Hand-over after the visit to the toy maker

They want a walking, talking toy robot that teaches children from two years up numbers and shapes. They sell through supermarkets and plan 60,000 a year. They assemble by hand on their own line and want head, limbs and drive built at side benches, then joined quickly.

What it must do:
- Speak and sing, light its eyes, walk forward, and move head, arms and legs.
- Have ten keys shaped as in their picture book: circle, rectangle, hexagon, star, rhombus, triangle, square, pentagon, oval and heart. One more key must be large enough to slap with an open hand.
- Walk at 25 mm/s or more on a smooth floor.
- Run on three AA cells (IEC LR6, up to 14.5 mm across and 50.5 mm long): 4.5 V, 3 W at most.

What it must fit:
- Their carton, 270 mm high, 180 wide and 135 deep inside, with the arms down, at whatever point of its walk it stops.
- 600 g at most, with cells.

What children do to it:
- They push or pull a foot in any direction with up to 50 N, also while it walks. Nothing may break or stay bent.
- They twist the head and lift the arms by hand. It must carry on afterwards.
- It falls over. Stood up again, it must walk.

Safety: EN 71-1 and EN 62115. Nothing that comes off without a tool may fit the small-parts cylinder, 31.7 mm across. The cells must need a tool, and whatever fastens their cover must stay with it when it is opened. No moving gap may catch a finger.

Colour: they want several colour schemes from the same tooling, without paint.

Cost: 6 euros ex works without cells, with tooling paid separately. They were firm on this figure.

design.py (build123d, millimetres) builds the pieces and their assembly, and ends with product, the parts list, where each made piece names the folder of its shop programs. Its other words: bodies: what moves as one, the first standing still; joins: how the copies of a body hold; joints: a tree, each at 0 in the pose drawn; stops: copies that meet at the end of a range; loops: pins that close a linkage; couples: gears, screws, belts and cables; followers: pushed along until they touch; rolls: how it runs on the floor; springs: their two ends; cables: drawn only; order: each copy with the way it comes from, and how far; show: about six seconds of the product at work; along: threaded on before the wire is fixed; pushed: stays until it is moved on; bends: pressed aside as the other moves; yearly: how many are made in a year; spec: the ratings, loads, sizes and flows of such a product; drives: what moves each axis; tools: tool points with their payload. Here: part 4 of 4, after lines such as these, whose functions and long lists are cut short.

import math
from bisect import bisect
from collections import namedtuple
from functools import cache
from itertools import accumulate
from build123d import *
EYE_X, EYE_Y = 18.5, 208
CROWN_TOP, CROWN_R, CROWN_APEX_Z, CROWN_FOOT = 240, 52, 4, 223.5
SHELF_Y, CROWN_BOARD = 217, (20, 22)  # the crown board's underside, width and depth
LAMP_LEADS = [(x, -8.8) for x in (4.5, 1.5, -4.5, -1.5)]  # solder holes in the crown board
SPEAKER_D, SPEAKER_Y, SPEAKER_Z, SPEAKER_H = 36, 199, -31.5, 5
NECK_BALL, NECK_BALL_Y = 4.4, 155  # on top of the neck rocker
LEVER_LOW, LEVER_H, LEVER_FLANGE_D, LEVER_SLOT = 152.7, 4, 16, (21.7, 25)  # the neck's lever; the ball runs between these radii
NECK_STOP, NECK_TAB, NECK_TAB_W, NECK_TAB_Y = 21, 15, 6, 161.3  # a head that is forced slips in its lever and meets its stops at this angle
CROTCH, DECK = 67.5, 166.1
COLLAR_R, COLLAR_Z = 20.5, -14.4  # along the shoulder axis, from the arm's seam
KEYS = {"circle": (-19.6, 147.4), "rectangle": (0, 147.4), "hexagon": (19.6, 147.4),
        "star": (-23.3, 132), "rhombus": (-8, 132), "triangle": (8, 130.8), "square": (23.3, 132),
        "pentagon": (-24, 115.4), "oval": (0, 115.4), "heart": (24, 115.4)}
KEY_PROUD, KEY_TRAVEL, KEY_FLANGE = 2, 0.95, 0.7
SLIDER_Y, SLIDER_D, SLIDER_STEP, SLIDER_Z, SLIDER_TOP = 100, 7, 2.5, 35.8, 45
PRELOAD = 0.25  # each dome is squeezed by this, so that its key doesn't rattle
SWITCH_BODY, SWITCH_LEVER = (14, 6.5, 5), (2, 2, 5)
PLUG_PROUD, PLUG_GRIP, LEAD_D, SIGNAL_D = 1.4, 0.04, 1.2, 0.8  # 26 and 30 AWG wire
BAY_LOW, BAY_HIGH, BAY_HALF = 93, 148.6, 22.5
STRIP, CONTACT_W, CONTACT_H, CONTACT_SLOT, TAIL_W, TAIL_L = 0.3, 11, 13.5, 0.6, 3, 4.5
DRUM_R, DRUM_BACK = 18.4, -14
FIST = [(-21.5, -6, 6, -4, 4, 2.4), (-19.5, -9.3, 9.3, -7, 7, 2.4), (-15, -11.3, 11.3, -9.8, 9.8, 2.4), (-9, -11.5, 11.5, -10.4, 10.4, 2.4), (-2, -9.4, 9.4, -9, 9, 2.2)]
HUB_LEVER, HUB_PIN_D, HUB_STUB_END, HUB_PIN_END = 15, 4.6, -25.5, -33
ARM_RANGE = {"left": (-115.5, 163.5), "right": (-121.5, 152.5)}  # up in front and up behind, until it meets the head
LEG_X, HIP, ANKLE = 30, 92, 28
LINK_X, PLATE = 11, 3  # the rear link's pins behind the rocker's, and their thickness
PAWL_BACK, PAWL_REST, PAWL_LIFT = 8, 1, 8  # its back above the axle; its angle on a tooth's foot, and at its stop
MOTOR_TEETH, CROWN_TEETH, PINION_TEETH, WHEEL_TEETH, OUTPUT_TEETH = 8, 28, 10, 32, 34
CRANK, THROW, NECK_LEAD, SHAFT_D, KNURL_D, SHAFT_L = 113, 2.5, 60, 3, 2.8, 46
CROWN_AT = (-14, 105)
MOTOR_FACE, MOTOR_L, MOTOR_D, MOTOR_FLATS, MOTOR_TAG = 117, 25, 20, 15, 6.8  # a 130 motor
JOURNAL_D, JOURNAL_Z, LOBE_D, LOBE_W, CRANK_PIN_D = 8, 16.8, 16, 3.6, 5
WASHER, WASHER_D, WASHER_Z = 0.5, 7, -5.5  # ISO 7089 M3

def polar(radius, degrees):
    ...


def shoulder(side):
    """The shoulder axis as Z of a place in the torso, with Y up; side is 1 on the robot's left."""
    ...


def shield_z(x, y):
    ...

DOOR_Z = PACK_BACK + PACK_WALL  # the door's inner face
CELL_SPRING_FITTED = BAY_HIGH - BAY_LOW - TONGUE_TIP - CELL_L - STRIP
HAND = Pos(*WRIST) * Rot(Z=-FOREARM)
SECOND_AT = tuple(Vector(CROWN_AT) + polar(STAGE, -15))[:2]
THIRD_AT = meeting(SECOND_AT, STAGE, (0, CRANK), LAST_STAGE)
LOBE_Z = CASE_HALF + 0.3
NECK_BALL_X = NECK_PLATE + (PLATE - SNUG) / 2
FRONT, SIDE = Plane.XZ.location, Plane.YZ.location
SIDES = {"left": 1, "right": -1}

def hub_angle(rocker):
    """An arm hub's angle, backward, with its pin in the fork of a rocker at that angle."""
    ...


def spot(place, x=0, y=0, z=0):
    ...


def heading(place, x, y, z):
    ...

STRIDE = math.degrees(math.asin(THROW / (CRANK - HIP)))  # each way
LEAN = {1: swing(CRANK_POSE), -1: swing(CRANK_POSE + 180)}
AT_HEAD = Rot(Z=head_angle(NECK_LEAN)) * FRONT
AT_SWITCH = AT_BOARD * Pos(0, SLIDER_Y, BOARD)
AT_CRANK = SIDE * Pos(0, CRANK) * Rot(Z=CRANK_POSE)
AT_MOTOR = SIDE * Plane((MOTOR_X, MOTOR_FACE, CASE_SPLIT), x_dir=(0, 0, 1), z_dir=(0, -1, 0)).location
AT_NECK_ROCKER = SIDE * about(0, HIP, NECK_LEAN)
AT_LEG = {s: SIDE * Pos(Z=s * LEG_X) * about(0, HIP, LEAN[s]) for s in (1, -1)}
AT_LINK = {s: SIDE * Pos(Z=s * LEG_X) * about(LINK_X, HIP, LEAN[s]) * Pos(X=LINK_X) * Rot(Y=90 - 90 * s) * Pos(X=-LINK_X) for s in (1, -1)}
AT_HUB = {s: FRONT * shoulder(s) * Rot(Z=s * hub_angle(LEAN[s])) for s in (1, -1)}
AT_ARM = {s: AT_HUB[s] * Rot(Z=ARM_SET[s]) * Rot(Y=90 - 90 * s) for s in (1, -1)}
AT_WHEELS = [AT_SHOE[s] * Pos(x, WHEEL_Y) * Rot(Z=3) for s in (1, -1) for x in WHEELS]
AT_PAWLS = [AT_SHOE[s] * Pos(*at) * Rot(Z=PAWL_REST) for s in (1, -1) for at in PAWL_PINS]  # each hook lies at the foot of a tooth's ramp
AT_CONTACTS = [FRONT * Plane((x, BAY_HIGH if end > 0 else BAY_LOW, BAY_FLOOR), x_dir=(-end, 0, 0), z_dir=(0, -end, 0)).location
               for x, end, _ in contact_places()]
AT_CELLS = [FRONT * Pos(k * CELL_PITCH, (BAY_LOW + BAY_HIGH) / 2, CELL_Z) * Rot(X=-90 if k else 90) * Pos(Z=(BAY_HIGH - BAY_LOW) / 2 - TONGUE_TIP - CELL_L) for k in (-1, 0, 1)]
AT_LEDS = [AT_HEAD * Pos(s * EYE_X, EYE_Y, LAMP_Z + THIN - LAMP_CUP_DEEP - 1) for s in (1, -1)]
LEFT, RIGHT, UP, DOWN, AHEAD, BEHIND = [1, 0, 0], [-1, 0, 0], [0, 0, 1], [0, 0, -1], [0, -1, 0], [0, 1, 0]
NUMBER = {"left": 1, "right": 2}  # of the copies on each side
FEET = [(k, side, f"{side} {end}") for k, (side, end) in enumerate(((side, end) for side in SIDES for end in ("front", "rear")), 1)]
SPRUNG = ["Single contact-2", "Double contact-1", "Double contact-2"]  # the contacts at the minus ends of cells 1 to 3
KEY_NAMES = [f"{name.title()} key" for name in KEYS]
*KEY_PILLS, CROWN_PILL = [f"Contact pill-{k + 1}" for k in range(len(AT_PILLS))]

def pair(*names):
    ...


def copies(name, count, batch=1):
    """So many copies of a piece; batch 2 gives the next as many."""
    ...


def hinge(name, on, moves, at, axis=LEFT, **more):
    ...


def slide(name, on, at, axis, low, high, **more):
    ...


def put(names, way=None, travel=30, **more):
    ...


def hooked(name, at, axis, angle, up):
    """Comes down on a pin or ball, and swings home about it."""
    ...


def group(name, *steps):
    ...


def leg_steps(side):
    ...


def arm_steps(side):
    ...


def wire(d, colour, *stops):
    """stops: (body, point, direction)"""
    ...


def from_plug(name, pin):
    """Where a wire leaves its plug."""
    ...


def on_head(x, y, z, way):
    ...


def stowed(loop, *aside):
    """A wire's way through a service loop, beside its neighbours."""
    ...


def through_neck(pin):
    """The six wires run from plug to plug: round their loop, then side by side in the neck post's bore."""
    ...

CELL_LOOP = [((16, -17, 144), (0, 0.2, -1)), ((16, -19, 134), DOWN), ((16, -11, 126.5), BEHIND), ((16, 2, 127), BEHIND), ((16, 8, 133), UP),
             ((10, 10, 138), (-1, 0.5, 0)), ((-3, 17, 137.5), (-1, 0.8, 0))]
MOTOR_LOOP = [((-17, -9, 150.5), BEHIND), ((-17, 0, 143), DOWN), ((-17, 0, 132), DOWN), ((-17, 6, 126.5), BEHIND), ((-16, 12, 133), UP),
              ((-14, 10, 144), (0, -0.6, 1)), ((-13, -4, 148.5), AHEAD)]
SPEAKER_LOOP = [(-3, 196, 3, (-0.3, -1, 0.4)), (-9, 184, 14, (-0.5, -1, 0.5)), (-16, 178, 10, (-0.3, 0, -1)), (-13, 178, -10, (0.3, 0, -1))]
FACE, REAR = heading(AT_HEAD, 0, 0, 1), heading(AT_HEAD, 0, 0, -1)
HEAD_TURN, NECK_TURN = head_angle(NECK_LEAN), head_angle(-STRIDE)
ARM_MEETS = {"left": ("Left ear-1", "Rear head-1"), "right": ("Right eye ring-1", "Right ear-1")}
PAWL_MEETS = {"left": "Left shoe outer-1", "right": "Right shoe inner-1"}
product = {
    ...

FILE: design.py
    "joints": [
        hinge("crank", "torso", "crank", spot(AT_CRANK)),
        hinge("third gear", "torso", "third gear", spot(SIDE, *THIRD_AT)),
        hinge("second gear", "torso", "second gear", spot(SIDE, *SECOND_AT)),
        hinge("crown gear", "torso", "crown gear", spot(SIDE, *CROWN_AT)),
        hinge("rotor", "torso", "rotor", spot(AT_MOTOR), DOWN),
        hinge("neck rocker", "torso", "neck rocker", spot(SIDE, 0, HIP, LOBE_Z + 2)),
        hinge("neck", "torso", "head", [0, 0, DECK], UP, range=[-NECK_TURN - HEAD_TURN, NECK_TURN - HEAD_TURN]),
        hinge("neck clutch", "head", "neck lever", [0, 0, LEVER_LOW + LEVER_H / 2], UP, range=[HEAD_TURN - NECK_STOP, HEAD_TURN + NECK_STOP], holds_by=["Neck lever-1", "Neck post-1"]),
        *[joint for side, s in SIDES.items() for n in [NUMBER[side]] for joint in (
            hinge(f"{side} hip", "torso", f"{side} leg", spot(AT_LEG[s], 0, HIP)),
            hinge(f"{side} link", "torso", f"{side} link", spot(AT_LINK[s], LINK_X, HIP)),
            hinge(f"{side} ankle", f"{side} leg", f"{side} shoe", spot(AT_LEG[s], 0, ANKLE)),
            hinge(f"{side} shoulder", "torso", f"{side} hub", spot(AT_HUB[s], z=COLLAR_Z), heading(AT_ARM[s], 0, 0, 1),
                  range=[hub_angle(way * STRIDE) - hub_angle(LEAN[s]) for way in (1, -1)]),
            hinge(f"{side} arm", f"{side} hub", f"{side} arm", spot(AT_HUB[s], z=DRUM_BACK), heading(AT_ARM[s], 0, 0, 1),
                  range=list(ARM_RANGE[side]), holds_by=[f"Detent-{n}", f"{side.title()} arm inner-1"]))],
        *[joint for k, side, name in FEET for joint in (
            hinge(f"{name} wheel", f"{side} shoe", f"{name} wheel", spot(AT_WHEELS[k - 1])),
            hinge(f"{name} pawl", f"{side} shoe", f"{name} pawl", spot(AT_PAWLS[k - 1]), range=[-PAWL_REST, PAWL_LIFT - PAWL_REST]))],
        *[slide(f"{name} key", "torso", spot(FRONT, *at, shield_z(*at)), BEHIND, 0, KEY_TRAVEL - PRELOAD) for name, at in KEYS.items()],
        slide("crown key", "head", spot(AT_HEAD, 0, CROWN_TOP), DOWN, 0, KEY_TRAVEL - PRELOAD),
        slide("slider", "torso", spot(AT_SWITCH, z=SWITCH_BODY[2]), LEFT, -SLIDER_STEP, SLIDER_STEP, holds_by=["Switch-1", "Switch lever-1"]),
    ],
    "loops": [
        {"between": ["neck rocker", "crank"], "type": "slot", "at": spot(AT_CRANK, *polar(THROW, 90 + NECK_LEAD), LOBE_Z + 2), "axis": LEFT, "along": heading(AT_NECK_ROCKER, 0, 1, 0)},
        *[loop for side, s in SIDES.items() for along in [heading(AT_LEG[s], 0, 1, 0)] for loop in (
            {"between": [f"{side} leg", "crank"], "type": "slot", "at": spot(AT_CRANK, 0, s * THROW, s * LEG_X), "axis": LEFT, "along": along},
            {"between": [f"{side} link", f"{side} shoe"], "at": spot(AT_LINK[s], LINK_X, ANKLE), "axis": LEFT})],
    ],

    "couples": [
        {"follows": "third gear", "drive": "crank", "ratio": -OUTPUT_TEETH / PINION_TEETH, "between": ["Step gear-2", "Output gear-1"]},
        {"follows": "second gear", "drive": "third gear", "ratio": -WHEEL_TEETH / PINION_TEETH, "between": ["Step gear-1", "Step gear-2"]},
        {"follows": "crown gear", "drive": "second gear", "ratio": -WHEEL_TEETH / PINION_TEETH, "between": ["Crown gear-1", "Step gear-1"]},
        {"follows": "rotor", "drive": "crown gear", "ratio": CROWN_TEETH / MOTOR_TEETH, "between": ["Motor pinion-1", "Crown gear-1"]},
    ],
    "followers": [
        {"joint": "neck", "between": ["Neck lever-1", "Neck rocker-1"], "pushed": True},
        *[{"joint": f"{side} shoulder", "between": [f"Arm hub-{n}", f"{side.title()} rocker-1"], "pushed": True} for side, n in NUMBER.items()],
        *[{"joint": f"{name} pawl", "between": [f"Pawl-{k}", f"Wheel-{k}"], "toward": -1} for k, _, name in FEET],
    ],
    "stops": [{"joint": f"{side} arm", "at": angle, "between": [f"{side.title()} arm inner-1", part]} for side in SIDES for angle, part in zip(ARM_RANGE[side], ARM_MEETS[side])]
             + [{"joint": f"{name} pawl", "at": PAWL_LIFT - PAWL_REST, "between": [f"Pawl-{k}", PAWL_MEETS[side]]} for k, side, name in FEET],
    "bends": [*[[f"Detent-{n}", f"{side.title()} arm inner-1"] for side, n in NUMBER.items()],
              *[["Key mat-1", f"{name}-1"] for name in KEY_NAMES], ["Crown dome-1", "Crown key-1"], ["Neck lever-1", "Neck post-1"]],
    "springs": [{"copy": "Clutch spring-1", "from": ["crank", spot(AT_CRANK, z=-JOURNAL_Z)], "to": ["crank", spot(AT_CRANK, z=WASHER_Z)]},
                *[{"copy": spring, "from": ["torso", spot(at, z=-CELL_SPRING_FITTED)], "to": ["torso", spot(at)]} for spring, at in zip(copies("Cell spring", 3), AT_CELLS)]],
    "tools": [{"on": f"{side.title()} arm outer-1", "at": spot(AT_ARM[s] * HAND, 0, FIST[0][0]), "payload_kg": 0} for side, s in SIDES.items()],  # the fists are closed
    "rolls": {"along": AHEAD, "wheels": [[f"{name} wheel", f"Tyre-{k}"] for k, _, name in FEET]},
    # 1 mN m at 8500 rpm through 122 : 1, at 60 %; the clutch slips at the peak
    "drives": [{"joint": "crank", "by": ["Motor-1", "Motor shaft-1"], "rated": 0.07, "peak": 0.12, "speed": 420}],
    # One rail: three AA cells, 4.5 V, through Q4 against reversed cells, a 0.75 A resettable fuse and the slide switch, whose middle position is the stop.
    # A sense resistor lets the controller throttle Q1, so that the whole draw stays at 0.66 A.
    # Motor, 0.4 A running: MOSFET Q1 and diode D1, motor plug. Speaker, 0.25 A at its peaks: Q2, head plug 5 and 6, then the crown board and the speaker plug.
    # Eye lamps, 2 x 11 mA: Q3, head plug 1 and 2, then the crown board. Crown key: head plug 3 and 4. The chest keys lie on the main board.
    "cables": [
        wire(LEAD_D, "red", from_plug("battery", 1), *stowed(CELL_LOOP, -0.7, 0, 0.7), ("torso", (-4, 23, 143), (1, 0.5, 1)), ("torso", (10, 24, 147), (1, 0.4, 0.1)),
             ("torso", spot(AT_CONTACTS[1], 0, 0.5 - TAIL_L), BEHIND)),
        wire(LEAD_D, "black", from_plug("battery", 2), *stowed(CELL_LOOP, 0.7, 0, -0.7), ("torso", (-10, 23, 135), (-1, 0.2, -0.6)),
             ("torso", (-14, 22, 122), DOWN), ("torso", (-14.5, 22, 101), DOWN), ("torso", spot(AT_CONTACTS[3], 0, 0.5 - TAIL_L), BEHIND)),
        wire(LEAD_D, "red", from_plug("motor", 1), *stowed(MOTOR_LOOP, -0.7, 0, 0), ("torso", (-5, -10.5, 149.5), (1, -0.4, 0)), ("torso", spot(AT_MOTOR, MOTOR_TAG, 0, -MOTOR_L - 3.5), (0.5, -1, -1))),
        wire(LEAD_D, "blue", from_plug("motor", 2), *stowed(MOTOR_LOOP, 0.7, 0, 0), ("torso", spot(AT_MOTOR, -MOTOR_TAG, 0, -MOTOR_L - 3.5), (0, -1, -0.6))),
        *[wire(SIGNAL_D, colour, *through_neck(pin)) for pin, colour in enumerate(("red", "yellow", "green", "black", "white", "white"), 1)],
        *[wire(SIGNAL_D, "white", from_plug("speaker", pin), *[on_head(x + side / 2, y + side / 2, z, way) for x, y, z, way in SPEAKER_LOOP],
               on_head(3 * side, SPEAKER_Y - 13, SPEAKER_Z + 2.6, (0, 0.3, -1))) for pin, side in ((1, 1), (2, -1))],
        *[wire(SIGNAL_D, colour, on_head(x, SHELF_Y, -y, (0, -1, 0)), on_head(side * (EYE_X - 7), EYE_Y - 5 - lead, -5, (side, 0, 0)),
               ("head", spot(AT_LEDS[side < 0], side * lead, 0, -3.8), FACE))
          for (x, y), side, lead, colour in zip(LAMP_LEADS, (1, 1, -1, -1), (-1.25, 1.25) * 2, ("yellow", "red") * 2)],
    ],
    "order": [
        group("motor", put(["Motor-1", "Motor shaft-1"]), put("Motor pinion-1", DOWN, 12), put("Motor capacitor-1", UP, 10)),
        group("gearbox", put("Gearbox right-1"), put(copies("Gear pin", 3), LEFT, 40), put("@motor", LEFT, 40), put("Eccentric-2", RIGHT), put("Crankshaft-1", LEFT, 50),
              put("Clutch spring-1", LEFT, 45), put("Washer-1", LEFT, 40), put("Crown gear-1", LEFT), put("Step gear-1", LEFT), put("Step gear-2", LEFT),
              put("Spacer-1", LEFT, 40), put("Output gear-1", LEFT), put("Clutch-1", LEFT), put("Gearbox left-1", LEFT, 40), put(copies("Gearbox screw", 3), RIGHT),
              put("Eccentric-1", LEFT), put(["Hip pin-1", "Link pin-1"], LEFT, 90), put("Neck rocker-1", LEFT)),
        *leg_steps("left"), *leg_steps("right"), *arm_steps("left"), *arm_steps("right"),
        group("dome", put(CROWN_PILL), put("Crown dome-1", UP, 10)),
        group("crown board", put("Crown board-1"), put(["Head socket-2", "Speaker socket-1"], DOWN, 15), put("@dome", UP, 10)),
        group("lamps", put("Lamp carrier-1"), put(copies("Eye lamp", 2), REAR, 15)),  # the crown board comes with them, on their leads
        group("neck", put("Neck post-1"), put("Grommet-1", UP, 10), put("Neck lever-1", heading(AT_HEAD, 1, 0, 0), 20)),  # round the ready-made loom
        group("rear head", put("Rear head-1"), put("Speaker-1", FACE, 40), put("Speaker clamp-1", FACE, 40), put(copies("Speaker screw", 2), FACE, 40)),
        group("head", put("Face shell-1"), put([f"{name}-1" for name in pair("eye ring")], FACE, 20), put([f"{name}-1" for name in pair("eye lens")], REAR, 50),
              put("@lamps", REAR, 50), put(copies("Lamp screw", 2), REAR, 50), put("@crown board", REAR), put("Crown key-1", REAR, 40),
              put([f"{name}-1" for name in pair("ear")], REAR), put("@neck", REAR), put(["Head plug-2", "Speaker plug-1"], DOWN, 10),
              put("@rear head", REAR, 50), put(copies("Head screw", 4), REAR, 50)),
        *[group(f"contact {k}", put(part), put(f"Cell spring-{k}", heading(at, 0, 0, 1), 10))
          for k, (part, at) in enumerate(zip(SPRUNG, AT_CELLS), 1)],
        group("pack", put("Pack-1"), put(["Single contact-1", *(f"@contact {k}" for k in (1, 2, 3))], BEHIND)),
        group("back", put("Torso rear-1"), put("@pack", BEHIND), put(copies("Pack screw", 4), AHEAD, 40)),
        group("board", put("Main board-1"), put(["Switch-1", "Switch lever-1"], AHEAD, 15), put(["Head socket-1", *copies("Power socket", 2)], BEHIND, 15)),
        group("mat", put(KEY_PILLS), put("Key mat-1", AHEAD, 10)),
        # The shield lies face down; its posts locate the mat
        group("keypad", put("Shield-1"), put([*(f"{name}-1" for name in KEY_NAMES), "Slider-1"], BEHIND, 20), put("@mat", BEHIND, 20), put("@board", BEHIND), put(copies("Board screw", 4), BEHIND)),
        # The plugs go in last, on their service loops, while the chest lies beside the open back
        group("chest", put("Torso front-1"), put("@keypad", AHEAD), put(copies("Shield screw", 3), BEHIND, 40), put(["Head plug-1", *copies("Power plug", 2)], BEHIND, 15)),
        group("drive", put("@gearbox"), put("@left leg", LEFT, 50), put("@right leg", RIGHT, 50)),
        # The back lies open side up, as the nest. Once the drive is screwed in, the head and each arm are hooked on their rocker and swung down into their bearings
        put("@back"), put("@drive", AHEAD, 70), put(copies("Mount screw", 2), AHEAD, 60),
        hooked("@head", spot(AT_NECK_ROCKER, 0, NECK_BALL_Y, NECK_BALL_X), UP, 40, UP),
        *[hooked(f"@{side} arm", spot(AT_HUB[s], 0, -HUB_LEVER, HUB_PIN_END), heading(AT_ARM[s], 0, 0, 1), 60, heading(FRONT * shoulder(s), 0, 1, 0)) for side, s in SIDES.items()],
        put("@chest", AHEAD, 50), put(copies("Torso screw", 5), BEHIND, 50),
        put(copies("Cell", 3), BEHIND),
        put("Battery door-1", turn={"at": spot(FRONT, 0, BAY_HIGH + 1, DOOR_Z), "axis": LEFT, "angle": 8}, path=[[0, 0.5, -3.5], [0, 20, 0]]),
        put("Door screw-1", BEHIND, 15),
    ],
    "show": [
        {"move": {"slider": SLIDER_STEP}, "seconds": 0.4},
        {"move": {"star key": KEY_TRAVEL - PRELOAD}, "seconds": 0.2},
        {"move": {"star key": 0}, "light": True, "seconds": 0.3},
        {"move": {"crown key": KEY_TRAVEL - PRELOAD}, "seconds": 0.2},
        {"move": {"crown key": 0}, "seconds": 0.2},
        {"move": {"crank": 1440, "roll": 120}, "seconds": 3.5, "steady": True},
        {"move": {"left arm": -100, "right arm": -100}, "seconds": 1.2},
    ],
    "spec": {"grams": 460, "size": [None, None, CROWN_TOP], "volts": 4.5, "watts": 3,
             "work": [{"drive": "crank", "by": "motor", "out": "left hip", "travel": 2 * STRIDE, "newtons": 50, "rated": 70}]},
}
